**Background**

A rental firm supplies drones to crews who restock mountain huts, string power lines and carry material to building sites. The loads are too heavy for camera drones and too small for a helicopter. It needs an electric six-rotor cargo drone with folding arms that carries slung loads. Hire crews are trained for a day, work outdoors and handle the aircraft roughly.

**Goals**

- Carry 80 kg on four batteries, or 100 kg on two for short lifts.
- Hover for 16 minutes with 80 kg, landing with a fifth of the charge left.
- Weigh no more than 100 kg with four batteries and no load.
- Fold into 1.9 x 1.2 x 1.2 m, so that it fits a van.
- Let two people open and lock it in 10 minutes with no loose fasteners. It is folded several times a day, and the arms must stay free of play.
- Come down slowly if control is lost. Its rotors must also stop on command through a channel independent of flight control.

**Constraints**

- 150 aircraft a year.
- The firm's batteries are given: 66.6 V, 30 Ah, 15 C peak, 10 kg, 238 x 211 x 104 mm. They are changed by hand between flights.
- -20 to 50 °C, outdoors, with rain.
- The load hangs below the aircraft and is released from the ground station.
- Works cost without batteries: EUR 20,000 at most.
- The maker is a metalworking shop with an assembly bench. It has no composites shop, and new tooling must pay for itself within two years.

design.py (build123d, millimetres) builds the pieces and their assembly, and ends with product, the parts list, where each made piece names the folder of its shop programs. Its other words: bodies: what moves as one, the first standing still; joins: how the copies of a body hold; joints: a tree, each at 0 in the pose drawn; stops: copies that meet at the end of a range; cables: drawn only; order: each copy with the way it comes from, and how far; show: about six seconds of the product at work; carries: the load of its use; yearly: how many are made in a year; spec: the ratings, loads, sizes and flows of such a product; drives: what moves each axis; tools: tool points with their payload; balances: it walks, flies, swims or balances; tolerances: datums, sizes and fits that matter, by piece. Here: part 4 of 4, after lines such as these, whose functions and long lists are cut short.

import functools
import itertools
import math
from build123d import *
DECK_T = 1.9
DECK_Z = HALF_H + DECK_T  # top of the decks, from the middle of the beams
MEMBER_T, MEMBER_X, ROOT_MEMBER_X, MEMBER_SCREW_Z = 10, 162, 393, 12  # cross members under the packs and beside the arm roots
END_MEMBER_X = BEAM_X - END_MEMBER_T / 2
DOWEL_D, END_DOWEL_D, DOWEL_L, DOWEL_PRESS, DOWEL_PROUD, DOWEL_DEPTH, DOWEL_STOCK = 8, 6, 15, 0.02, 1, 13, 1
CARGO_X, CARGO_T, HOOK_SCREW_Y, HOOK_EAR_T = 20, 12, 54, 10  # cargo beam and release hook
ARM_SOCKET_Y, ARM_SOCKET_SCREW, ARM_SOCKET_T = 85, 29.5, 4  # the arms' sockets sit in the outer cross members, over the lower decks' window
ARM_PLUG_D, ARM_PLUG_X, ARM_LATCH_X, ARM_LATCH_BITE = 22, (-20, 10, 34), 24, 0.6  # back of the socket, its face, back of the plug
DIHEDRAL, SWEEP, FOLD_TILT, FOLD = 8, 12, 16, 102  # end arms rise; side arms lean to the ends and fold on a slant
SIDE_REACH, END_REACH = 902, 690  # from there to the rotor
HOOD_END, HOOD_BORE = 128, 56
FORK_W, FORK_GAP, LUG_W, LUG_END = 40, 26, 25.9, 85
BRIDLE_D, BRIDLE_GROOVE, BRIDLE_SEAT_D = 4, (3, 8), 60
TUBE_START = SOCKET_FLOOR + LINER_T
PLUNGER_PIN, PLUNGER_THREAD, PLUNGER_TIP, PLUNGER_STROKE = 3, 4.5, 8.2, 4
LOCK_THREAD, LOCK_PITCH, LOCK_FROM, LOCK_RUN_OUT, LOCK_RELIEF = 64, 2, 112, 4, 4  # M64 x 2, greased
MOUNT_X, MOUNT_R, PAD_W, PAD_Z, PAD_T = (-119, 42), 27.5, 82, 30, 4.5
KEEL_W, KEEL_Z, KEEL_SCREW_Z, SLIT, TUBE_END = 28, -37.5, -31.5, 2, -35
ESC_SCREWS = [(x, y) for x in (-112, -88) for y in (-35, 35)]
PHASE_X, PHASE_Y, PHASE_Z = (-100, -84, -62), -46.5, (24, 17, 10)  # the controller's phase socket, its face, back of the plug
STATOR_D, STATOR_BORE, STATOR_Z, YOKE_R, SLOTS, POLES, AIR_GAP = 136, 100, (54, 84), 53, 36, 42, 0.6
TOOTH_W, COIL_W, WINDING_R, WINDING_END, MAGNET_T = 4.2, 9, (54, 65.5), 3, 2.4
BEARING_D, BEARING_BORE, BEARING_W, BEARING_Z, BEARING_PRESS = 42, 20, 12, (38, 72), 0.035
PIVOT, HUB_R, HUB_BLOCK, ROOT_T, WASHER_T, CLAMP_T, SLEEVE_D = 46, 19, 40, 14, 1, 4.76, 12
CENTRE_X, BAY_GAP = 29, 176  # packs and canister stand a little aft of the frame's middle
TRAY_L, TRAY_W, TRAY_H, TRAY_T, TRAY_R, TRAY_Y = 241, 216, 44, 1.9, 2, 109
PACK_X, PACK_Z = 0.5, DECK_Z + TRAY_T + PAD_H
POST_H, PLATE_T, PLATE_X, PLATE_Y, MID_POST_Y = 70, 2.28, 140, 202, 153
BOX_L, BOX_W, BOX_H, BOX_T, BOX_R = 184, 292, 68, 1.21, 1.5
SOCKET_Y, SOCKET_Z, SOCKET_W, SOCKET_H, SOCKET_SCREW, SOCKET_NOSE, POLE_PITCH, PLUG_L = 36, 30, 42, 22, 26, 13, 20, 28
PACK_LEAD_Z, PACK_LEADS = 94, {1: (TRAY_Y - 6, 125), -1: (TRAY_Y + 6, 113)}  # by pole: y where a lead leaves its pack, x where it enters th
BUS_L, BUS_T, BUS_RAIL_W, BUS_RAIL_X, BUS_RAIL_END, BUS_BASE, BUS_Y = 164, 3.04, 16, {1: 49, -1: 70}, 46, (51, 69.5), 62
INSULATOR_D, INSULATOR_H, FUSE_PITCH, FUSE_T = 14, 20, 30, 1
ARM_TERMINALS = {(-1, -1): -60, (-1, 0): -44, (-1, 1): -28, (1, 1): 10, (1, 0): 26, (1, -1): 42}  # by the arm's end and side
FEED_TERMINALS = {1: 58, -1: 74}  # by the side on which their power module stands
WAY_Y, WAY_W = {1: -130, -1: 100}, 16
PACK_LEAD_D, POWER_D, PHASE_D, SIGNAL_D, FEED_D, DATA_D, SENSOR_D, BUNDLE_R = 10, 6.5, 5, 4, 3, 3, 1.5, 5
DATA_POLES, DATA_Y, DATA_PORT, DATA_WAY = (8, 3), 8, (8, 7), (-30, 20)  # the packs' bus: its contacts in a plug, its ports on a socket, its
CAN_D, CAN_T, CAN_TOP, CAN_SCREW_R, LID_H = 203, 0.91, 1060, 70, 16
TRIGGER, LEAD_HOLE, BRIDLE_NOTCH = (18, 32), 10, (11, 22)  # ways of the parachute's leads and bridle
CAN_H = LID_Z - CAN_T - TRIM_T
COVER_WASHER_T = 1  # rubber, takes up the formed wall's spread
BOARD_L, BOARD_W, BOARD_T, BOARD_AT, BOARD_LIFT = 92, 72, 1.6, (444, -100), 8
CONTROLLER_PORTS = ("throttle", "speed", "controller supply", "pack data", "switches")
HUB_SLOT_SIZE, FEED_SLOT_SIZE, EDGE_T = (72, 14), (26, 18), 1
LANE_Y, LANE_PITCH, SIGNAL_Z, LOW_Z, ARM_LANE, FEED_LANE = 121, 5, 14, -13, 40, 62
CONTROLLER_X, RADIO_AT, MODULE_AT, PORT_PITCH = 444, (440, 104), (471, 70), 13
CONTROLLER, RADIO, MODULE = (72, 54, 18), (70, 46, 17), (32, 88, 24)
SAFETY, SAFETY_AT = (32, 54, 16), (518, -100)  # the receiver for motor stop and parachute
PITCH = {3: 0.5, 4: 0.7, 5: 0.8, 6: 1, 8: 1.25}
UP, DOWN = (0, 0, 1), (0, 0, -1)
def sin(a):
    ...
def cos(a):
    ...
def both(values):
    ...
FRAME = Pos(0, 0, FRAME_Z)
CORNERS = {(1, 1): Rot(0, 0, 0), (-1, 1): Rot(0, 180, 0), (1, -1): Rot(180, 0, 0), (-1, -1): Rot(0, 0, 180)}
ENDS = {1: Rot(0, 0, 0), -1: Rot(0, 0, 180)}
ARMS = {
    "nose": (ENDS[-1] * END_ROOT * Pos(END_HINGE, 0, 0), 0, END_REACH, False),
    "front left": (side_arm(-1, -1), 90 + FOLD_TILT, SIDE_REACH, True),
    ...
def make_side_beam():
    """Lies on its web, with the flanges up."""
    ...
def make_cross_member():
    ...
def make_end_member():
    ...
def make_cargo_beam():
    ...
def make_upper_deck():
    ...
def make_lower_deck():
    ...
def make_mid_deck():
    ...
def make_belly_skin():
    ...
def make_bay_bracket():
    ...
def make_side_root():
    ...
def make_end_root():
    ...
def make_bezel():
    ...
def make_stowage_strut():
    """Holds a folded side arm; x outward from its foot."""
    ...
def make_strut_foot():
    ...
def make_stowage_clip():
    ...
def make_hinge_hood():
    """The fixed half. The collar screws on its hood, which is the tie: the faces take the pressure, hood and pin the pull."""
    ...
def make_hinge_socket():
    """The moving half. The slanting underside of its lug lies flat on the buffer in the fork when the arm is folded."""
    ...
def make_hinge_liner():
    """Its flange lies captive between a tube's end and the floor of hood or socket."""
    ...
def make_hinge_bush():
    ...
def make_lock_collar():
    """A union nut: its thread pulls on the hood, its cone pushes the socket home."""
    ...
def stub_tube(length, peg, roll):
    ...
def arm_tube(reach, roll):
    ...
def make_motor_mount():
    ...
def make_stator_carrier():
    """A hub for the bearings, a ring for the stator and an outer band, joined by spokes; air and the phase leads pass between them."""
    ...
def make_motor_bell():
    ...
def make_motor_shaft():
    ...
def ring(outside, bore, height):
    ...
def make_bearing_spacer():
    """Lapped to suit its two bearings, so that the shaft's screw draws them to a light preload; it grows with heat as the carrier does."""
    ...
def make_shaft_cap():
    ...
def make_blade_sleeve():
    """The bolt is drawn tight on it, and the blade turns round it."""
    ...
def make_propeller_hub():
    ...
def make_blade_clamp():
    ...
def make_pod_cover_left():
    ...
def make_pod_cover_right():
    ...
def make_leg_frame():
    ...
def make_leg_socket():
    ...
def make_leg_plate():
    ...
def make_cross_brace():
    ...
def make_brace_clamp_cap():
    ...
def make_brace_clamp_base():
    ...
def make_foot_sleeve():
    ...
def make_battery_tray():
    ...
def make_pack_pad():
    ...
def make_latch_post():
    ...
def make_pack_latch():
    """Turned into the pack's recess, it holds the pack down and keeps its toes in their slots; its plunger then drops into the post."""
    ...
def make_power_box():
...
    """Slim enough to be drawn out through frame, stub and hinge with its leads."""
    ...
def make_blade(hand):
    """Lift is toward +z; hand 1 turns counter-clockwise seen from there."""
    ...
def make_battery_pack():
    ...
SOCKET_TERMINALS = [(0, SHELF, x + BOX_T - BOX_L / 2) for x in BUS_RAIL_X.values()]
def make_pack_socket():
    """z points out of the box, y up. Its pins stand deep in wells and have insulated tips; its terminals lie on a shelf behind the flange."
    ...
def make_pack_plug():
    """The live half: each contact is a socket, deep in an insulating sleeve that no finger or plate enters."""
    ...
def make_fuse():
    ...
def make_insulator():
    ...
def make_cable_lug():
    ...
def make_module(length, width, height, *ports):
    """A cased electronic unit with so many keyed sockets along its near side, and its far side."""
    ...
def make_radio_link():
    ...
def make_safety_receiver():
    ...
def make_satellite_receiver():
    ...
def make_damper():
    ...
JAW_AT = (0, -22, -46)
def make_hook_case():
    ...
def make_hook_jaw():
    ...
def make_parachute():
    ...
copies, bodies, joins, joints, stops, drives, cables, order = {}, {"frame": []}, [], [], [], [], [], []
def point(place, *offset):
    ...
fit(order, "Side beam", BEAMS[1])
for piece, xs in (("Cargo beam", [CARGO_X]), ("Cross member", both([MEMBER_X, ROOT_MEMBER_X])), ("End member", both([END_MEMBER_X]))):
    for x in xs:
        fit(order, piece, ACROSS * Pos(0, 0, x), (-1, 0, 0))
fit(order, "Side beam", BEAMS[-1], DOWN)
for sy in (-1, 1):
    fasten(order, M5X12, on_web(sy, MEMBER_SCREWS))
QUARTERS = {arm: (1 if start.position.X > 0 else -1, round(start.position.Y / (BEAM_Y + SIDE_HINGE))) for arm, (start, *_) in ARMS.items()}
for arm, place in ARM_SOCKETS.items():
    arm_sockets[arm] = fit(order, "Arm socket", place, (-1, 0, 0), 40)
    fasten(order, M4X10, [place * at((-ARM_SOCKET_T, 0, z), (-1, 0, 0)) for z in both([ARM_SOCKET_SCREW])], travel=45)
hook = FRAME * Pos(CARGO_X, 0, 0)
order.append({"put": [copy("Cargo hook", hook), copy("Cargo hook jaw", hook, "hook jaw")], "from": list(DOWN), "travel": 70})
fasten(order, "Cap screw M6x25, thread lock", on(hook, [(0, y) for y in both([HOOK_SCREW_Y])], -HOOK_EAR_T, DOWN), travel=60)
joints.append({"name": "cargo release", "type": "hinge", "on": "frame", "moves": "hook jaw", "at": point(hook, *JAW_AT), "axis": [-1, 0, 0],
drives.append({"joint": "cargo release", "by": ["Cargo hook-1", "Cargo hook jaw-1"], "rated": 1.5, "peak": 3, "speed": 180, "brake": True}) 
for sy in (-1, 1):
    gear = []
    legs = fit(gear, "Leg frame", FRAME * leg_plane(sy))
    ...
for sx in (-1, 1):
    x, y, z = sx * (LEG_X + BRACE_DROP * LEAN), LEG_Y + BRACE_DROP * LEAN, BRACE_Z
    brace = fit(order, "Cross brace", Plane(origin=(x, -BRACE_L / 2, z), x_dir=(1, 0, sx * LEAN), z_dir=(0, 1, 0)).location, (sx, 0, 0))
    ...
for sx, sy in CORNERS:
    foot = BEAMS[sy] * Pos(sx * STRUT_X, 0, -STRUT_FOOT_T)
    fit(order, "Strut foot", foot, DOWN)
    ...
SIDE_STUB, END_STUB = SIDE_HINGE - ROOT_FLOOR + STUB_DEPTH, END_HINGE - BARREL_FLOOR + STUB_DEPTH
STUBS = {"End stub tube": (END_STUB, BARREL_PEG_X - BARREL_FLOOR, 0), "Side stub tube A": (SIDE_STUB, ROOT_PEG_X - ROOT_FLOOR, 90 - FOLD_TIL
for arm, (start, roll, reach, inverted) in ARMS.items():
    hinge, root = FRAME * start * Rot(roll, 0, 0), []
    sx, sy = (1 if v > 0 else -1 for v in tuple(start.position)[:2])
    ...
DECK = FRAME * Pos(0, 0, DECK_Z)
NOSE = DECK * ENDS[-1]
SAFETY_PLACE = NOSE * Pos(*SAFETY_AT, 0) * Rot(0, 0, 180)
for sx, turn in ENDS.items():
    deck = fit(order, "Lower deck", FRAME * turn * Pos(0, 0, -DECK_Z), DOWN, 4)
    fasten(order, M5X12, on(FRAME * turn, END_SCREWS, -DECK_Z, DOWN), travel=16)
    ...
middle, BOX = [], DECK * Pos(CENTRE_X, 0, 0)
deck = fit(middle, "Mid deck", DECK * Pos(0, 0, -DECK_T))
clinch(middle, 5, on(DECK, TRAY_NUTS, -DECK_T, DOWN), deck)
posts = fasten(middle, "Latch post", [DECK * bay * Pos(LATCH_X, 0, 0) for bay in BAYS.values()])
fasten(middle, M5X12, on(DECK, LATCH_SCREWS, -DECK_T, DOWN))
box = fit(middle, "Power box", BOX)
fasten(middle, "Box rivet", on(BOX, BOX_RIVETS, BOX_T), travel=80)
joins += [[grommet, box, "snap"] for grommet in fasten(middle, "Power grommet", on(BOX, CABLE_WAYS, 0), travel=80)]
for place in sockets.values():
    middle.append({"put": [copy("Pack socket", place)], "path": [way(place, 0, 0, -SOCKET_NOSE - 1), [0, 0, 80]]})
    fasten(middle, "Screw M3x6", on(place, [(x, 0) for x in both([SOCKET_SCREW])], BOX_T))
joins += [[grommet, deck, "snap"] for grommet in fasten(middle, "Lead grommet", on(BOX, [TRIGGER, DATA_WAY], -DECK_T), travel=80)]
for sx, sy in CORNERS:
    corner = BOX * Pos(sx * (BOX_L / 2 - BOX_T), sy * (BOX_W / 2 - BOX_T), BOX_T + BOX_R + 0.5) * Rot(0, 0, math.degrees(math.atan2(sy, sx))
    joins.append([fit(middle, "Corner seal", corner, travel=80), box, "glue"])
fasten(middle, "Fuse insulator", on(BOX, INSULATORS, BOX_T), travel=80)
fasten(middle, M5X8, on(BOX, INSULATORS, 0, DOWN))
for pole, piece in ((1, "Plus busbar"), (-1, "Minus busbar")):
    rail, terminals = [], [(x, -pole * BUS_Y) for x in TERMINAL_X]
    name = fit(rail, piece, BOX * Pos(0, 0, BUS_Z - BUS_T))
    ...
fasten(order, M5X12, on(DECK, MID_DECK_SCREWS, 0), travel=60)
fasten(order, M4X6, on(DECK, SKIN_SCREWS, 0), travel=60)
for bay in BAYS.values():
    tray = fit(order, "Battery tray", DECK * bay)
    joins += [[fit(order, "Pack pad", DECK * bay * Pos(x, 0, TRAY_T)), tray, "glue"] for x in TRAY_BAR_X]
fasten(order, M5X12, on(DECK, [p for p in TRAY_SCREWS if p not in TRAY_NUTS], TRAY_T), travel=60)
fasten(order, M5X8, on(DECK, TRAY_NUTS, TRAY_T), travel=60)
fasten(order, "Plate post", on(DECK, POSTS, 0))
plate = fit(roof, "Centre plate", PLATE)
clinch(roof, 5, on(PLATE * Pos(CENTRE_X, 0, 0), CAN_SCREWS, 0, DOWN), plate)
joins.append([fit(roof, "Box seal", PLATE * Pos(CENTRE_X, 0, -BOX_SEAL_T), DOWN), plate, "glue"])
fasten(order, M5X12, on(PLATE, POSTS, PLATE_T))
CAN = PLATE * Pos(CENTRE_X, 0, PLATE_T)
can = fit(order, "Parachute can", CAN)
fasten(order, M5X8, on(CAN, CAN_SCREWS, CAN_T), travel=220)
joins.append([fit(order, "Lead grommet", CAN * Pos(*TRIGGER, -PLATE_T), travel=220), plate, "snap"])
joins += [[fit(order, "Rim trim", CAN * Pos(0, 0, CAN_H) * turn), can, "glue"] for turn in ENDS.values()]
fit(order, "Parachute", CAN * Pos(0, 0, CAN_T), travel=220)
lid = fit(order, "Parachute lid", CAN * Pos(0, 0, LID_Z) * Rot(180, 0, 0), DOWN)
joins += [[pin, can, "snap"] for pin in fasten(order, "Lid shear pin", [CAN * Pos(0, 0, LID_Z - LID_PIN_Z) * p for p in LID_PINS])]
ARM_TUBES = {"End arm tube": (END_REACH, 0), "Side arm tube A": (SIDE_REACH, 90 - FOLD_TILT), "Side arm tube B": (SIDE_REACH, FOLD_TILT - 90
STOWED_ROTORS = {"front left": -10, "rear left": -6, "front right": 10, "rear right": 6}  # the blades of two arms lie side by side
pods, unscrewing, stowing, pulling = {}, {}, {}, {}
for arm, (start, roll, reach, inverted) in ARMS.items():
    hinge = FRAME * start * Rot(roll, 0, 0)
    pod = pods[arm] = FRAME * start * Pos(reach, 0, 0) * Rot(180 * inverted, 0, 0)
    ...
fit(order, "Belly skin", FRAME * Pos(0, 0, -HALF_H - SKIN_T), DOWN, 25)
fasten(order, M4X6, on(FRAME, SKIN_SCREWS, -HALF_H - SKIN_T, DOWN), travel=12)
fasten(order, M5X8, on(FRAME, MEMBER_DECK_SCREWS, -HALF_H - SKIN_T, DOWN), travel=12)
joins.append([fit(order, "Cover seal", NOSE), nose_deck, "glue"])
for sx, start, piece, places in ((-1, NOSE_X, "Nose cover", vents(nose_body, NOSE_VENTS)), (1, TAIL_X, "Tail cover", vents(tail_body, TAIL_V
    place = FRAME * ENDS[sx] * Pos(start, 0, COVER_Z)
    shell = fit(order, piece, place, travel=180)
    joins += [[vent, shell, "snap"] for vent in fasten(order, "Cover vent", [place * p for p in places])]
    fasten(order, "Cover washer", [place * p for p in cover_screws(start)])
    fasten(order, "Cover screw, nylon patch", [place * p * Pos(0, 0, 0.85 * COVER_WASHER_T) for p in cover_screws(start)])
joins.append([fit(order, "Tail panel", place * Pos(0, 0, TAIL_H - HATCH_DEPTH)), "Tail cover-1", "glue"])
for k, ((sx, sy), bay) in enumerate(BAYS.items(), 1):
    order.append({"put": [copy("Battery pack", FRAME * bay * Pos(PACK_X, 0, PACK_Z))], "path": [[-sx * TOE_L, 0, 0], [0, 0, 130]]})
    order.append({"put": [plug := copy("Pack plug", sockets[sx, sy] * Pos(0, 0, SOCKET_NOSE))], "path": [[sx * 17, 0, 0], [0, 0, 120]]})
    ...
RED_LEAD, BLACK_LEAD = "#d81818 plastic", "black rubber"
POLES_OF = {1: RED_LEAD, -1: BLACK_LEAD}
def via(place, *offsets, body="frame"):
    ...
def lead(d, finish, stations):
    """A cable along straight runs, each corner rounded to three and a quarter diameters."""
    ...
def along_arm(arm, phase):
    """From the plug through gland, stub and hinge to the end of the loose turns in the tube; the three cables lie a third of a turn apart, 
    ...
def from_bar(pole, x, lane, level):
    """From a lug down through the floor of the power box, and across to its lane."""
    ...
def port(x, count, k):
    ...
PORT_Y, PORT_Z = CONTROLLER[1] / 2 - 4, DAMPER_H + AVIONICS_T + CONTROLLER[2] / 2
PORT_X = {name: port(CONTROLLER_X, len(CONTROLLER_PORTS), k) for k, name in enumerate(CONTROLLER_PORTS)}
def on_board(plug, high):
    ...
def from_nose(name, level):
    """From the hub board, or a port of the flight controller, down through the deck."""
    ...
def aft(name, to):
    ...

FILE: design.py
for arm, (start, roll, reach, inverted) in ARMS.items():
    pod, link = pods[arm], arm + " arm"
    sx, sy = QUARTERS[arm]
    back, y = sx * (ROOT_MEMBER_X - MEMBER_T / 2 + ARM_PLUG_X[0]), sy * ARM_SOCKET_Y
    for pole, colour in POLES_OF.items():
        lane = via(FRAME, (sx * (MEMBER_X + 30), sy * ARM_LANE, 4 * pole), (back - sx * 90, y, 4 * pole), (back, y, 4 * pole))
        lead(POWER_D, colour, from_bar(pole, ARM_TERMINALS[sx, sy * pole], sy * ARM_LANE, 4 * pole) + lane)
    y += POWER_D  # the signal's lead enters beside them
    turn, level = back - sx * (62 - 6 * sy), SIGNAL_Z if sx > 0 else LOW_Z - 4.5 * (1 - sy)
    lane = 54 + 9 * sy
    signal = aft(arm, turn) if sx > 0 else from_nose(arm, level) + via(FRAME, (-ROOT_MEMBER_X - 20, lane, level), (turn, lane, level))
    lead(SIGNAL_D, BLACK_LEAD, signal + via(FRAME, (turn, y, level), (turn + sx * 20, y, level), (back - sx * 10, y, 0), (back, y, 0)))

    tube, y, z = along_arm(arm, 30)
    px, py = ESC_PLUGS[0]
    lead(POWER_D, RED_LEAD, tube + via(pod, (4, y, z), (4, py, z), (px, py, z), (px, py, PAD_Z - 4), body=link))
    for d, phase, (px, py) in zip((POWER_D, SIGNAL_D), (150, 270), ESC_PLUGS[1:]):
        tube, y, z = along_arm(arm, phase)
        x, lane = (4, -38) if py < 0 else (-6, 35)
        lead(d, BLACK_LEAD, tube + via(pod, (x, y, z), (x, lane - 10 * (py < 0), -4), (px + 2, lane, -6), (px, py, PAD_Z - 4), body=link))
    for k, z in enumerate(PHASE_Z):
        x = PHASE_X[2] + 18 + 7 * k
        lead(PHASE_D, BLACK_LEAD, via(pod, (PHASE_X[2], PHASE_Y, z), (x, PHASE_Y, z), (x, PHASE_Y, STATOR_Z[0] - 2 * WINDING_END), body=link))
    x, y, z = PHASE_X[2] + 21.5, PHASE_Y + 3.75, sum(PHASE_Z[:2]) / 2  # the thermistor's lead rises beside the phases
    lead(SENSOR_D, BLACK_LEAD, via(pod, (PHASE_X[2], y, z), (x, y, z), (x, y, STATOR_Z[0] - 2 * WINDING_END), body=link))

for sx, sy in CORNERS:
    for pole, (y, x) in PACK_LEADS.items():
        runs = [(BAY_GAP + PACK_X - 4, y, PACK_LEAD_Z), (x, y, PACK_LEAD_Z), (x, SOCKET_Y, PACK_LEAD_Z), (x, SOCKET_Y, SOCKET_Z + SOCKET_H / 2 + 4)]
        lead(PACK_LEAD_D, POLES_OF[pole], via(BOX, *[(sx * a, sy * b, z) for a, b, z in runs]))
    back, y = BOX_L / 2 - BOX_T + SOCKET_NOSE + PLUG_L, TRAY_Y - 20
    runs = [(BAY_GAP + PACK_X, y, PACK_LEAD_Z), (back + 12, y, PACK_LEAD_Z), (back + 12, SOCKET_Y, PACK_LEAD_Z), (back + 12, SOCKET_Y, SOCKET_Z + DATA_Y), (back, SOCKET_Y, SOCKET_Z + DATA_Y)]
    lead(DATA_D, BLACK_LEAD, via(BOX, *[(sx * a, sy * b, z) for a, b, z in runs]))

back, inner, outer, high = BOX_L / 2 - BOX_T - 6, SOCKET_Y - DATA_PORT[0], SOCKET_Y + DATA_PORT[0], SOCKET_Z + DATA_PORT[1]
for sx in ENDS:
    lead(DATA_D, BLACK_LEAD, via(BOX, *[(sx * x, y, high) for x, y in ((back, inner), (back - 14, inner), (back - 14, -inner), (back, -inner))]))
lead(DATA_D, BLACK_LEAD, via(BOX, (back, -outer, high), (-back, -outer, high)))
x, y = DATA_WAY
under = via(FRAME, (-ROOT_MEMBER_X - 20, y + 8, LOW_Z + 5), (-MEMBER_X, y, LOW_Z + 5), (-MEMBER_X / 2, y, SIGNAL_Z), (CENTRE_X + x, y, SIGNAL_Z))
lead(DATA_D, BLACK_LEAD, from_nose("pack data", LOW_Z + 5) + under + via(BOX, (x, y, high), (x, outer, high), (-back, outer, high)))


def to_module(side, x, level):
    """Up through the tail deck and into a port of the power module on that side."""
    high = DECK_Z + MODULE[2] / 2
    return via(FRAME, (x, side * 4.5, level), (x, side * 4.5, high), (x, side * (MODULE_AT[1] - MODULE[1] / 2 + 4), high))


for side, name in ((-1, "controller supply"), (1, "hub supply")):
    for pole, colour in POLES_OF.items():
        x, level = port(MODULE_AT[0], 2, 0) - 2 * pole, SIGNAL_Z + 5.75 + 1.75 * pole
        lead(FEED_D, colour, from_bar(pole, FEED_TERMINALS[side * pole], side * FEED_LANE, level) + via(FRAME, (x, side * FEED_LANE, level)) + to_module(side, x, level))
    lead(SIGNAL_D, BLACK_LEAD, aft(name, ROOT_MEMBER_X + 24 + 4 * side) + to_module(side, port(MODULE_AT[0], 2, 1), SIGNAL_Z))
lead(SIGNAL_D, BLACK_LEAD, from_nose("hook", LOW_Z) + via(FRAME, (-340, 34, LOW_Z), (CARGO_X - 14, 34, LOW_Z)))
for name, d, x in (("parachute", SIGNAL_D, TRIGGER[0] + FEED_D / 2), ("parachute charger", FEED_D, TRIGGER[0] - SIGNAL_D / 2)):
    lead(d, BLACK_LEAD, aft(name, CENTRE_X + x) + via(FRAME, (CENTRE_X + x, TRIGGER[1], SIGNAL_Z)) + via(CAN, (x, TRIGGER[1], CAN_T + 4)))
for k, (name, d) in enumerate((("safety charger", FEED_D), ("safety", SIGNAL_D))):
    x, y, z = port(0, 2, k), -SAFETY[1] / 2, SAFETY[2] / 2
    lead(d, BLACK_LEAD, on_board(name, 46) + via(SAFETY_PLACE, (x, y - 14, 46), (x, y - 14, z), (x, y + 4, z)))
for plug in ("throttle", "speed", "switches"):
    x = PORT_X[plug]
    lead(SIGNAL_D, BLACK_LEAD, on_board(plug, PORT_Z + 27) + via(NOSE, (x, -42, PORT_Z + 27), (x, -42, PORT_Z), (x, -PORT_Y, PORT_Z)))
x, z = port(CONTROLLER_X, 2, 0), POST_H + 8
lead(SIGNAL_D, BLACK_LEAD, via(NOSE, (x, PORT_Y, PORT_Z), (x, 44, PORT_Z), (x, 44, z), (x, 0, z), (END_MEMBER_X - 24, 0, z)))
x, z = port(CONTROLLER_X, 2, 1), RADIO[2] / 2
lead(SIGNAL_D, BLACK_LEAD, via(NOSE, (x, PORT_Y, PORT_Z), (x, 56, PORT_Z), (484, 56, PORT_Z), (484, RADIO_AT[1], z), (RADIO_AT[0] + RADIO[1] / 2 - 4, RADIO_AT[1], z)))

# The parachute's bridle: four legs of sleeved 4 mm HMPE (18 kN each, against 8.8 kN for a 5 g opening), spliced round the side hoods. They lie under break
# ties along trays and plate, and enter the can by its notches. The canopy pulls them free, so that the can carries nothing at any tilt
for arm, (sx, sy) in QUARTERS.items():
    if sy:
        x, r, inward = sum(BRIDLE_GROOVE) / 2, (BRIDLE_SEAT_D + BRIDLE_D) / 2 / cos(15), sx * sy
        eye = via(FRAME * ARMS[arm][0], *[(x, inward * r * sin(a), r * cos(a)) for a in range(30, 361, 30)], (x, inward * 45, r))
        side, top = TRAY_Y + TRAY_W / 2 + BRIDLE_D, POST_H + PLATE_T + BRIDLE_D
        stowed_leg = via(DECK, *[(sx * a, sy * b, z) for a, b, z in ((370, side, 4), (116, side, 4), (116, PLATE_Y + 7, top), (116, MID_POST_Y + 15, top - 1.5))])
        wall, notch = CAN_D / 2 + BRIDLE_D / 2 + 0.3, CAN_H - BRIDLE_NOTCH[1] + 3.5
        lead(BRIDLE_D, BLACK_LEAD, eye + stowed_leg + via(CAN, *[(sx * 2.2, sy * b, z) for b, z in ((wall, 2.5), (wall, notch), (wall - 14, notch + 14))]))


if __name__ == "__main__":
    def every(piece, part):
        return [place * part for place in copies[piece]]

    assembly = Compound(children=[
        *every("Side beam", make_side_beam()),  # Side beam
        *every("Cargo beam", make_cargo_beam()),  # Cargo beam
        *every("Cross member", make_cross_member()),  # Cross member
        *every("End member", make_end_member()),  # End member
        *every("Upper deck", make_upper_deck()),  # Upper deck
        *every("Lower deck", make_lower_deck()),  # Lower deck
        *every("Mid deck", make_mid_deck()),  # Mid deck
        *every("Belly skin", make_belly_skin()),  # Belly skin
        *every("Bay bracket", make_bay_bracket()),  # Bay bracket
        *every("Side root", make_side_root()),  # Side root
        *every("End root", make_end_root()),  # End root
        *every("Bezel", make_bezel()),  # Bezel
        *every("Stowage strut", make_stowage_strut()),  # Stowage strut
        *every("Strut foot", make_strut_foot()),  # Strut foot
        *every("Stowage clip", make_stowage_clip()),  # Stowage clip
        *every("Leg frame", make_leg_frame()),  # Leg frame
        *every("Leg socket", make_leg_socket()),  # Leg socket
        *every("Leg plate", make_leg_plate()),  # Leg plate
        *every("Cross brace", make_cross_brace()),  # Cross brace
        *every("Brace clamp base", make_brace_clamp_base()),  # Brace clamp base
        *every("Brace clamp cap", make_brace_clamp_cap()),  # Brace clamp cap
        *every("Foot sleeve", make_foot_sleeve()),  # Foot sleeve
        *every("Hinge hood", make_hinge_hood()),  # Hinge hood
        *every("Hinge socket", make_hinge_socket()),  # Hinge socket
        *every("Hinge bush", make_hinge_bush()),  # Hinge bush
        *every("Hinge liner", make_hinge_liner()),  # Hinge liner
        *every("Lock collar", make_lock_collar()),  # Lock collar
        *every("Motor mount", make_motor_mount()),  # Motor mount
        *every("Stator carrier", make_stator_carrier()),  # Stator carrier
        *every("Motor bell", make_motor_bell()),  # Motor bell
        *every("Motor shaft", make_motor_shaft()),  # Motor shaft
        *every("Bearing spacer", make_bearing_spacer()),  # Bearing spacer
        *every("Shaft cap", make_shaft_cap()),  # Shaft cap
        *every("Propeller hub", make_propeller_hub()),  # Propeller hub
        *every("Blade sleeve", make_blade_sleeve()),  # Blade sleeve
        *every("Blade clamp", make_blade_clamp()),  # Blade clamp
        *every("Pod cover left", make_pod_cover_left()),  # Pod cover left
        *every("Pod cover right", make_pod_cover_right()),  # Pod cover right
        *every("Battery tray", make_battery_tray()),  # Battery tray
        *every("Pack pad", make_pack_pad()),  # Pack pad
        *every("Latch post", make_latch_post()),  # Latch post
        *every("Pack latch", make_pack_latch()),  # Pack latch
        *every("Power box", make_power_box()),  # Power box
        *every("Plus busbar", make_plus_busbar()),  # Plus busbar
        *every("Minus busbar", make_minus_busbar()),  # Minus busbar
        *every("Box seal", make_box_seal()),  # Box seal
        *every("Centre plate", make_centre_plate()),  # Centre plate
        *every("Parachute can", make_parachute_can()),  # Parachute can
        *every("Parachute lid", make_parachute_lid()),  # Parachute lid
        *every("Nose cover", make_nose_cover()),  # Nose cover
        *every("Tail cover", make_tail_cover()),  # Tail cover
        *every("Tail panel", make_tail_panel()),  # Tail panel
        *every("Cover cleat", make_cover_cleat()),  # Cover cleat
        *every("Cover seal", make_cover_seal()),  # Cover seal
        *every("Avionics tray", make_avionics_tray()),  # Avionics tray
        *every("Hub board", make_hub_board()),  # Hub board
        *every("Side stub tube A", stub_tube(*STUBS["Side stub tube A"])),  # Side stub tube A
        *every("Side stub tube B", stub_tube(*STUBS["Side stub tube B"])),  # Side stub tube B
        *every("End stub tube", stub_tube(*STUBS["End stub tube"])),  # End stub tube
        *every("End arm tube", arm_tube(*ARM_TUBES["End arm tube"])),  # End arm tube
        *every("Side arm tube A", arm_tube(*ARM_TUBES["Side arm tube A"])),  # Side arm tube A
        *every("Side arm tube B", arm_tube(*ARM_TUBES["Side arm tube B"])),  # Side arm tube B
        *every("Motor stator", make_stator_core()),  # Motor stator
        *every("Stator winding", make_stator_winding()),  # Stator winding
        *every("Rotor magnet ring", make_magnet_ring()),  # Rotor magnet ring
        *every("Bearing outer ring", ring(BEARING_D, 29, BEARING_W)),  # Bearing outer ring
        *every("Bearing inner ring", ring(27, BEARING_BORE, BEARING_W)),  # Bearing inner ring
        *every("Motor controller", make_motor_controller()),  # Motor controller
        *every("Phase plug", make_phase_plug()),  # Phase plug
        *every("Arm socket", make_arm_socket()),  # Arm socket
        *every("Arm plug", make_arm_plug()),  # Arm plug
        *every("Cable gland", make_cable_gland()),  # Cable gland
        *every("Propeller blade CCW", make_blade(1)),  # Propeller blade CCW
        *every("Propeller blade CW", make_blade(-1)),  # Propeller blade CW
        *every("Blade washer", ring(36, SLEEVE_D + 0.2, WASHER_T)),  # Blade washer
        *every("Blade wave washer", ring(24, 13, 0.5)),  # Blade wave washer
        *every("Blade strap", make_blade_strap()),  # Blade strap
        *every("Collar O-ring", make_o_ring()),  # Collar O-ring
        *every("Hinge pin", make_shoulder_screw()),  # Hinge pin
        *every("Fold buffer", make_fold_buffer()),  # Fold buffer
        *every("Battery pack", make_battery_pack()),  # Battery pack
        *every("Pack socket", make_pack_socket()),  # Pack socket
        *every("Pack plug", make_pack_plug()),  # Pack plug
        *every("Latch screw, thread lock", make_latch_screw()),  # Latch screw, thread lock
        *every("Plunger", make_plunger_case()),  # Plunger
        *every("Plunger pin", make_plunger_pin()),  # Plunger pin
        *every("Fuse insulator", make_insulator()),  # Fuse insulator
        *every("Arm fuse", make_fuse()),  # Arm fuse
        *every("Cable lug", make_cable_lug()),  # Cable lug
        *every("Flight controller", make_module(*CONTROLLER, len(CONTROLLER_PORTS), 2)),  # Flight controller
        *every("Satellite receiver", make_satellite_receiver()),  # Satellite receiver
        *every("Radio link", make_radio_link()),  # Radio link
        *every("Safety receiver", make_safety_receiver()),  # Safety receiver
        *every("Power module", make_module(*MODULE, 2)),  # Power module
        *every("Tray damper", make_damper()),  # Tray damper
        *every("Cargo hook", make_hook_case()),  # Cargo hook
        *every("Cargo hook jaw", make_hook_jaw()),  # Cargo hook jaw
        *every("Parachute", make_parachute()),  # Parachute
        *every("Lid shear pin", make_shear_pin()),  # Lid shear pin
        *every("Rim trim", make_rim_trim()),  # Rim trim
        *every("Corner seal", make_corner_seal()),  # Corner seal
        *every("Cover washer", ring(9, 4, COVER_WASHER_T)),  # Cover washer
        *every("Cover vent", make_vent()),  # Cover vent
        *every("Power grommet", make_edge_grommet((BUS_L, WAY_W), 6, BOX_T, WAY_HOLES)),  # Power grommet
        *every("Signal grommet", make_edge_grommet(HUB_SLOT_SIZE, 4, DECK_T)),  # Signal grommet
        *every("Feed grommet", make_edge_grommet(FEED_SLOT_SIZE, 4, DECK_T)),  # Feed grommet
        *every("Feed fuse", make_fuse()),  # Feed fuse
        *every("Lead grommet", make_grommet(LEAD_HOLE, 7.5, 3.2)),  # Lead grommet
        *every("Hanging ring", make_eye_bolt()),  # Hanging ring
        *every("Plate post", make_spacer(8, POST_H, 5, 12)),  # Plate post
        *every("Board spacer", make_spacer(5.5, BOARD_LIFT, 3)),  # Board spacer
        *every("Cover screw, nylon patch", make_screw("ISO7380", 4, 8)),  # Cover screw, nylon patch
        *every("Screw M3x5, thread lock", make_screw("ISO7380", 3, 5)),  # Screw M3x5, thread lock
        *every("Screw M3x8, thread lock", make_screw("ISO7380", 3, 8)),  # Screw M3x8, thread lock
        *every("Screw M3x6", make_screw("ISO7380", 3, 6)),  # Screw M3x6
        *every("Screw M3x12", make_screw("ISO7380", 3, 12)),  # Screw M3x12
        *every("Screw M4x6, thread lock", make_screw("ISO7380", 4, 6)),  # Screw M4x6, thread lock
        *every("Screw M4x10, thread lock", make_screw("ISO7380", 4, 10)),  # Screw M4x10, thread lock
        *every("Screw M5x8, thread lock", make_screw("ISO7380", 5, 8)),  # Screw M5x8, thread lock
        *every("Screw M5x12, thread lock", make_screw("ISO7380", 5, 12)),  # Screw M5x12, thread lock
        *every("Shaft screw, thread lock", make_screw("ISO7380", 8, 16)),  # Shaft screw, thread lock
        *every("Blade bolt", make_screw("ISO7380", 8, 40)),  # Blade bolt
        *every("Cap screw M4x40", make_screw("ISO4762", 4, 40)),  # Cap screw M4x40
        *every("Cap screw M5x16, thread lock", make_screw("ISO4762", 5, 16)),  # Cap screw M5x16, thread lock
        *every("Cap screw M5x25, thread lock", make_screw("ISO4762", 5, 25)),  # Cap screw M5x25, thread lock
        *every("Cap screw M5x45", make_screw("ISO4762", 5, 45)),  # Cap screw M5x45
        *every("Cap screw M6x12, thread lock", make_screw("ISO4762", 6, 12)),  # Cap screw M6x12, thread lock
        *every("Cap screw M6x20, thread lock", make_screw("ISO4762", 6, 20)),  # Cap screw M6x20, thread lock
        *every("Cap screw M6x25, thread lock", make_screw("ISO4762", 6, 25)),  # Cap screw M6x25, thread lock
        *every("Dowel 6x15", make_dowel(END_DOWEL_D)),  # Dowel 6x15
        *every("Dowel 8x15", make_dowel(DOWEL_D)),  # Dowel 8x15
        *every("Set screw M5x8, thread lock", make_set_screw(5, 8)),  # Set screw M5x8, thread lock
        *every("Set screw M5x5, thread lock", make_set_screw(5, 5)),  # Set screw M5x5, thread lock
        *every("Clamp screw", make_tapping_screw()),  # Clamp screw
        *every("Lock nut M4", make_lock_nut(4, 7, 3.2, 5)),  # Lock nut M4
        *every("Lock nut M5", make_lock_nut(5, 8, 4.7, 6.2)),  # Lock nut M5
        *every("Lock nut M6", make_lock_nut(6, 10, 5.2, 7)),  # Lock nut M6
        *every("Lock nut M8", make_lock_nut(8, 13, 6.8, 9.2)),  # Lock nut M8
        *every("Clinch nut M4", make_clinch_nut(4, 7.9)),  # Clinch nut M4
        *every("Clinch nut M5", make_clinch_nut(5, 8.7)),  # Clinch nut M5
        *every("Box rivet", make_rivet(BOX_T + DECK_T)),  # Box rivet
    ])


AL, SHEET = "aluminium 6061-T6", "aluminium 5052-H32"
ANODISED, BLACK, RED, RUBBER = "#242424 anodised", "#262626 plastic", "#ee1c1c plastic", "black rubber"
MOTOR = "frameless brushless outrunner motor, stator 136 x 30, 36 slots, 42 magnets N42SH, 45 rpm/V, 66.6 V 10000 W, sensorless, class H winding with thermistor"
HOOK = "servo actuator with cargo release hook 200 kg, 12 V 6 W, with position switch"
PLUNGER = "sprung index plunger M6, pin 3, stroke 4, A2"


def made(name, material, finish=ANODISED, **words):
    return {name: {"folder": name.lower().replace(" ", "_"), "material": material, "finish": finish, **words}}


def unit(name, material, finish, grams, **words):
    return {"bought": name, "material": material, "finish": finish, "grams": grams, **words}


def standard(name):
    return {"bought": name, "material": "stainless steel 304", "finish": "stainless steel"}


def carbon(length):
    return unit(f"carbon fibre tube 50 x 46 x {length}", "carbon fibre", "#48484a plastic", round(length * 0.47))


def thread(male, d, start, end, pitch=None):
    return {"male": male, "d": d, "pitch": pitch or PITCH[d], "from": list(start), "to": list(end)}


product = {
    "name": "Heavy-lift hexacopter transport drone",
    "yearly": 150,
    "pieces": {
        **made("Side beam", AL),
        **made("Cargo beam", "aluminium 7075-T6"),
        **made("Cross member", AL),
        **made("End member", AL),
        **made("Upper deck", AL),
        **made("Lower deck", AL),
        **made("Mid deck", AL),
        **made("Belly skin", AL),
        **made("Bay bracket", AL),
        **made("Side root", AL),
        **made("End root", AL),
        **made("Bezel", "acetal (POM)", BLACK),
        **made("Stowage strut", AL),
        **made("Strut foot", AL),
        **made("Stowage clip", "rubber EPDM", RUBBER),
        **made("Leg frame", AL),
        **made("Leg socket", AL),
        **made("Leg plate", AL),
        **made("Cross brace", AL),
        **made("Brace clamp base", "PA6-GF30", BLACK),
        **made("Brace clamp cap", "PA6-GF30", BLACK),
        **made("Foot sleeve", "rubber EPDM", RUBBER),
        **made("Hinge hood", AL, threads=[thread(True, LOCK_THREAD, (LOCK_FROM - LOCK_RUN_OUT, 0, 0), (HOOD_END, 0, 0), LOCK_PITCH)]),
        **made("Hinge socket", AL),
        **made("Hinge bush", "phosphor bronze", "bronze"),
        **made("Hinge liner", "acetal (POM)", BLACK),
        **made("Lock collar", AL, threads=[thread(False, LOCK_THREAD, (LOCK_FROM, 0, 0), (HOOD_END, 0, 0), LOCK_PITCH)]),
        **made("Motor mount", AL),
        **made("Stator carrier", AL),
        **made("Motor bell", AL),
        **made("Motor shaft", "alloy steel 42CrMo4", "zinc steel"),

        **made("Bearing spacer", "aluminium 7075-T6", "aluminium"),
        **made("Shaft cap", "stainless steel 303", "stainless steel"),
        **made("Propeller hub", AL),
        **made("Blade sleeve", "stainless steel 303", "stainless steel"),
        **made("Blade clamp", AL),
        **made("Pod cover left", "PC-ABS", BLACK),
        **made("Pod cover right", "PC-ABS", BLACK),
        **made("Battery tray", SHEET),
        **made("Pack pad", "rubber EPDM", RUBBER),
        **made("Latch post", AL),
        **made("Pack latch", AL),
        **made("Power box", SHEET),
        **made("Plus busbar", "copper", "tin"),
        **made("Minus busbar", "copper", "tin"),
        **made("Box seal", "foam", RUBBER),
        **made("Centre plate", AL),
        **made("Parachute can", "aluminium 3003-H14", "#1c1c1c paint"),
        **made("Parachute lid", "aluminium 3003-H14", "#1c1c1c paint"),
        **made("Nose cover", "ASA", RED),
        **made("Tail cover", "ASA", RED),
        **made("Tail panel", "ASA", BLACK),
        **made("Cover cleat", SHEET),
        **made("Cover seal", "foam", RUBBER),
        **made("Avionics tray", AL),
        **made("Hub board", "FR4", "green plastic"),
        "Side stub tube A": carbon(SIDE_STUB),
        "Side stub tube B": carbon(SIDE_STUB),
        "End stub tube": carbon(END_STUB),
        "End arm tube": carbon(END_REACH + TUBE_END - TUBE_START),
        "Side arm tube A": carbon(SIDE_REACH + TUBE_END - TUBE_START),
        "Side arm tube B": carbon(SIDE_REACH + TUBE_END - TUBE_START),
        "Motor stator": unit(MOTOR, "electrical steel M270-35A", "steel", 795),
        "Stator winding": unit(MOTOR, "copper", "copper", 520),
        "Rotor magnet ring": unit(MOTOR, "steel", "steel", 425),
        "Bearing outer ring": {"bought": "BEARING 6004", "grams": 45},
        "Bearing inner ring": {"bought": "BEARING 6004", "grams": 24},
        "Motor controller": unit("potted sensorless FOC motor controller (ESC), 18S 80 V, 120 A lasting, 200 A peak, isolated PWM input, thermistor input, speed and temperature output", "aluminium", BLACK, 480,
                                 threads=[thread(False, 4, (x, y, PAD_Z), (x, y, PAD_Z + 8)) for x, y in ESC_SCREWS]),
        "Phase plug": unit("keyed plug, 3 poles of 100 A lasting, 200 A peak, and 2 sensor poles", "PA6", BLACK, 20),
        "Arm socket": unit("keyed round flange socket with latch, 2 poles of 100 A lasting, 200 A peak, and 3 signal poles", "PA6", BLACK, 45),
        "Arm plug": unit("keyed round plug, 2 poles of 100 A lasting, 200 A peak, and 3 signal poles", "PA6", BLACK, 28),
        "Cable gland": unit("split flange cable gland with strain relief for a 25 mm hole", "PA6", BLACK, 8),
        "Propeller blade CCW": unit("folding propeller blade 56 x 20 inch, counter-clockwise", "carbon-filled nylon", "#303030 plastic", 340),
        "Propeller blade CW": unit("folding propeller blade 56 x 20 inch, clockwise", "carbon-filled nylon", "#303030 plastic", 340),
        "Blade washer": unit("thrust washer 12 x 36 x 1", "acetal (POM)", BLACK, 1.3),
        "Blade wave washer": {"bought": "DIN137 M12", "material": "stainless spring steel 301", "finish": "stainless steel"},
        "Blade strap": unit("hook-and-loop strap 20 x 900", "fabric", BLACK, 12),
        "Collar O-ring": {"bought": "ORING 50x1.5", "material": "rubber EPDM"},
        "Hinge pin": unit("shoulder screw ISO 7379 8 x 40 M6, 12.9, zinc flake", "alloy steel 42CrMo4", "zinc steel", 23, threads=[thread(True, 6, (0, 0, -FORK_W), (0, 0, -FORK_W - 11))]),
        "Fold buffer": unit("polyurethane buffer, D section 25 x 10, 20 long, 75 Shore D", "TPU", RUBBER, 6),
        "Battery pack": unit("hard-cased lithium smart battery 18S 66.6 V 30 Ah, 15 C peak, with protection board, thermistor and CAN fuel gauge", "PC-ABS", "#2c2c2c plastic", 10000),
        "Pack socket": unit("keyed touch-proof anti-spark panel socket, 2 poles, 300 A lasting, 500 A peak, and 4 signal poles", "PA6", BLACK, 95,
                            threads=[thread(False, 3, (x, 0, 0), (x, 0, -6)) for x in both([SOCKET_SCREW])] + [thread(False, 6, (x, y, z), (x, y - 12, z)) for x, y, z in SOCKET_TERMINALS]),
        "Pack plug": unit("keyed touch-proof anti-spark angle plug with female contacts, 2 poles, 300 A lasting, 500 A peak, and 4 signal poles", "PA6", BLACK, 85),
        "Latch screw, thread lock": unit("low-head shoulder screw 6 x 5 M5, A2", "stainless steel 304", "stainless steel", 4, threads=[thread(True, 5, (0, 0, -5), (0, 0, -12))]),
        "Plunger": unit(PLUNGER, "stainless steel 303", "stainless steel", 3, threads=[thread(True, 6, (0, 0, 0), (0, 0, -PLUNGER_THREAD))]),
        "Plunger pin": unit(PLUNGER, "stainless steel 303", "#1c1c1c paint", 5),
        "Fuse insulator": unit("standoff insulator 14 x 20 M5, 400 V", "bakelite", "#8a2a1e plastic", 7,
                               threads=[thread(False, 5, (0, 0, 0), (0, 0, 8.5)), thread(False, 5, (0, 0, INSULATOR_H), (0, 0, INSULATOR_H - 8.5))]),
        "Arm fuse": unit("bolt-down fuse 125 A, 125 V DC, 30 mm centres", "copper", "tin", 6),
        "Cable lug": unit("crimp ring lug M5", "copper", "tin", 4),
        "Flight controller": unit("flight controller with three IMUs and two barometers, two supply inputs and a CAN port for the packs, 12 V 4 W", "aluminium", "#404448 paint", 105),
        "Satellite receiver": unit("GNSS receiver with compass, 5 V 0.8 W, CAN", "ABS", BLACK, 40, threads=[thread(True, 5, (0, 0, 0), (0, 0, -8))]),
        "Radio link": unit("radio control and telemetry link 2.4 GHz with aerial, 12 V 5 W", "ABS", BLACK, 82),
        "Safety receiver": unit("flight termination receiver 868 MHz with aerial and its own protected cell, two stop outputs and a fire output, 12 V 1 W", "ABS", BLACK, 55),
        "Power module": unit("potted power module, 18S in, 12 V 5 A out, with voltage sense", "aluminium", "#404448 paint", 120),
        "Tray damper": unit("vibration damper ball, 8 mm neck", "silicone", RUBBER, 3),
        "Cargo hook": unit(HOOK, "aluminium", BLACK, 400),
        "Cargo hook jaw": unit(HOOK, "stainless steel 304", "stainless steel", 48),
        "Parachute": unit("packed rescue parachute, 200 kg class, with four-leg bridle, ejector and a trigger unit that has its own cell, sensors, fire input and two stop outputs", "nylon", "#d8641e plastic", 3100),
        "Lid shear pin": unit("nylon push rivet 3 mm", "PA6", BLACK, 0.1),
        "Rim trim": unit("edge trim for 1 mm sheet, 306 long", "rubber EPDM", RUBBER, 6.3),
        "Corner seal": unit("self-adhesive foam strip 8 x 8", "foam", RUBBER, 0.6),
        "Cover washer": unit("sealing washer 4 x 9 x 1", "rubber EPDM", RUBBER, 0.1),
        "Cover vent": unit("push-in membrane vent for a 6 mm hole", "silicone", RUBBER, 0.3),
        "Power grommet": unit("slit membrane grommet for a 16 x 164 hole", "rubber EPDM", RUBBER, 13),
        "Signal grommet": unit("grommet strip for 2 mm sheet, 165 long", "rubber EPDM", RUBBER, 2),
        "Feed grommet": unit("grommet strip for 2 mm sheet, 80 long", "rubber EPDM", RUBBER, 1),
        "Feed fuse": unit("bolt-down fuse 5 A, 125 V DC, 30 mm centres", "copper", "tin", 6),
        "Lead grommet": unit("open grommet for a 10 mm hole in 3.2 mm", "rubber EPDM", RUBBER, 0.5),
        "Hanging ring": unit("eye bolt M5, A2", "stainless steel 304", "stainless steel", 13, threads=[thread(True, 5, (0, 0, 0), (0, 0, -10))]),
        "Plate post": unit("hex spacer M5 x 70, male and female", "aluminium", ANODISED, 11,
                           threads=[thread(True, 5, (0, 0, 0), (0, 0, -12)), thread(False, 5, (0, 0, POST_H), (0, 0, POST_H - 12))]),
        "Board spacer": unit("hex spacer M3 x 8, tapped through", "aluminium", "aluminium", 0.5, threads=[thread(False, 3, (0, 0, 0), (0, 0, BOARD_LIFT))]),
        "Cover screw, nylon patch": standard("ISO7380 M4x8"),
        "Screw M3x5, thread lock": standard("ISO7380 M3x5"),
        "Screw M3x8, thread lock": standard("ISO7380 M3x8"),
        "Screw M3x6": standard("ISO7380 M3x6"),
        "Screw M3x12": standard("ISO7380 M3x12"),
        "Screw M4x6, thread lock": standard("ISO7380 M4x6"),
        "Screw M4x10, thread lock": standard("ISO7380 M4x10"),
        "Screw M5x8, thread lock": standard("ISO7380 M5x8"),
        "Screw M5x12, thread lock": standard("ISO7380 M5x12"),
        "Shaft screw, thread lock": standard("ISO7380 M8x16"),
        "Blade bolt": standard("ISO7380 M8x40"),
        "Cap screw M4x40": standard("ISO4762 M4x40"),
        "Cap screw M5x16, thread lock": standard("ISO4762 M5x16"),
        "Cap screw M5x25, thread lock": standard("ISO4762 M5x25"),
        "Cap screw M5x45": standard("ISO4762 M5x45"),
        "Cap screw M6x12, thread lock": standard("ISO4762 M6x12"),
        "Cap screw M6x20, thread lock": standard("ISO4762 M6x20"),
        "Cap screw M6x25, thread lock": standard("ISO4762 M6x25"),
        "Dowel 6x15": unit("dowel pin 6 m6 x 15 with M4 drawing thread, A2", "stainless steel 304", "stainless steel", 2.8),
        "Dowel 8x15": unit("dowel pin 8 m6 x 15 with M5 drawing thread, A2", "stainless steel 304", "stainless steel", 5),
        "Set screw M5x8, thread lock": standard("ISO4026 M5x8"),
        "Set screw M5x5, thread lock": standard("ISO4026 M5x5"),
        "Clamp screw": standard("TAPPING 3.5x16"),
        "Lock nut M4": standard("ISO10511 M4"),
        "Lock nut M5": standard("ISO7040 M5"),
        "Lock nut M6": standard("ISO7040 M6"),
        "Lock nut M8": standard("ISO7040 M8"),
        "Clinch nut M4": standard("CLINCH M4"),
        "Clinch nut M5": standard("CLINCH M5"),
        "Box rivet": {"bought": "RIVET 4x3.11", "material": "aluminium"},
    },
    "bodies": bodies,
    "joins": joins,
    "joints": joints,
    "stops": stops,
    "drives": drives,
    "tools": [{"on": "Cargo hook-1", "at": point(hook, 0, 0, JAW_AT[2] + 6), "payload_kg": 80}],  # 100 kg on two packs; it hangs on the jaw, whose latch passes it to the case
    "tolerances": {"together": [[deck, under] for deck in ("Upper deck", "Lower deck") for under in ("Side root", "Side beam", "End member")]},
    "balances": True,
    "cables": cables,
    "order": order,
    "show": [
        {"move": {f"{arm} rotor": 1800 for arm in ARMS}, "seconds": 2.2, "steady": True},
        {"move": {**{f"{arm} rotor": 2520 + STOWED_ROTORS.get(arm, 0) for arm in ARMS}, "cargo release": 80}, "seconds": 1, "steady": True},
        {"move": {**pulling, "cargo release": 0}, "seconds": 0.3},
        {"move": unscrewing, "seconds": 0.6},
        {"move": stowing, "seconds": 0.7},
        {"move": {f"{arm} fold": FOLD if reach == SIDE_REACH else 90 + DIHEDRAL for arm, (_, _, reach, _) in ARMS.items()}, "seconds": 1.8},
    ],
    "carries": [{"on": ["Cargo hook-1"], "newtons": 1000}],
    "spec": {
        "grams": 88000,
        "volts": 66.6, "watts": 23400, "run_hours": 0.27,  # hovering with 80 kg, down to a fifth of the charge
        "use": "outdoor", "celsius": [-20, 50], "rpm": 1800,
        "loads": [{"on": f"Motor mount-{k}", "newtons": 560, "way": list(UP), "at": point(pods[arm], 0, 0, PAD_Z)} for k, arm in ((1, "nose"), (3, "rear left"))],  # peak thrust
    },
}
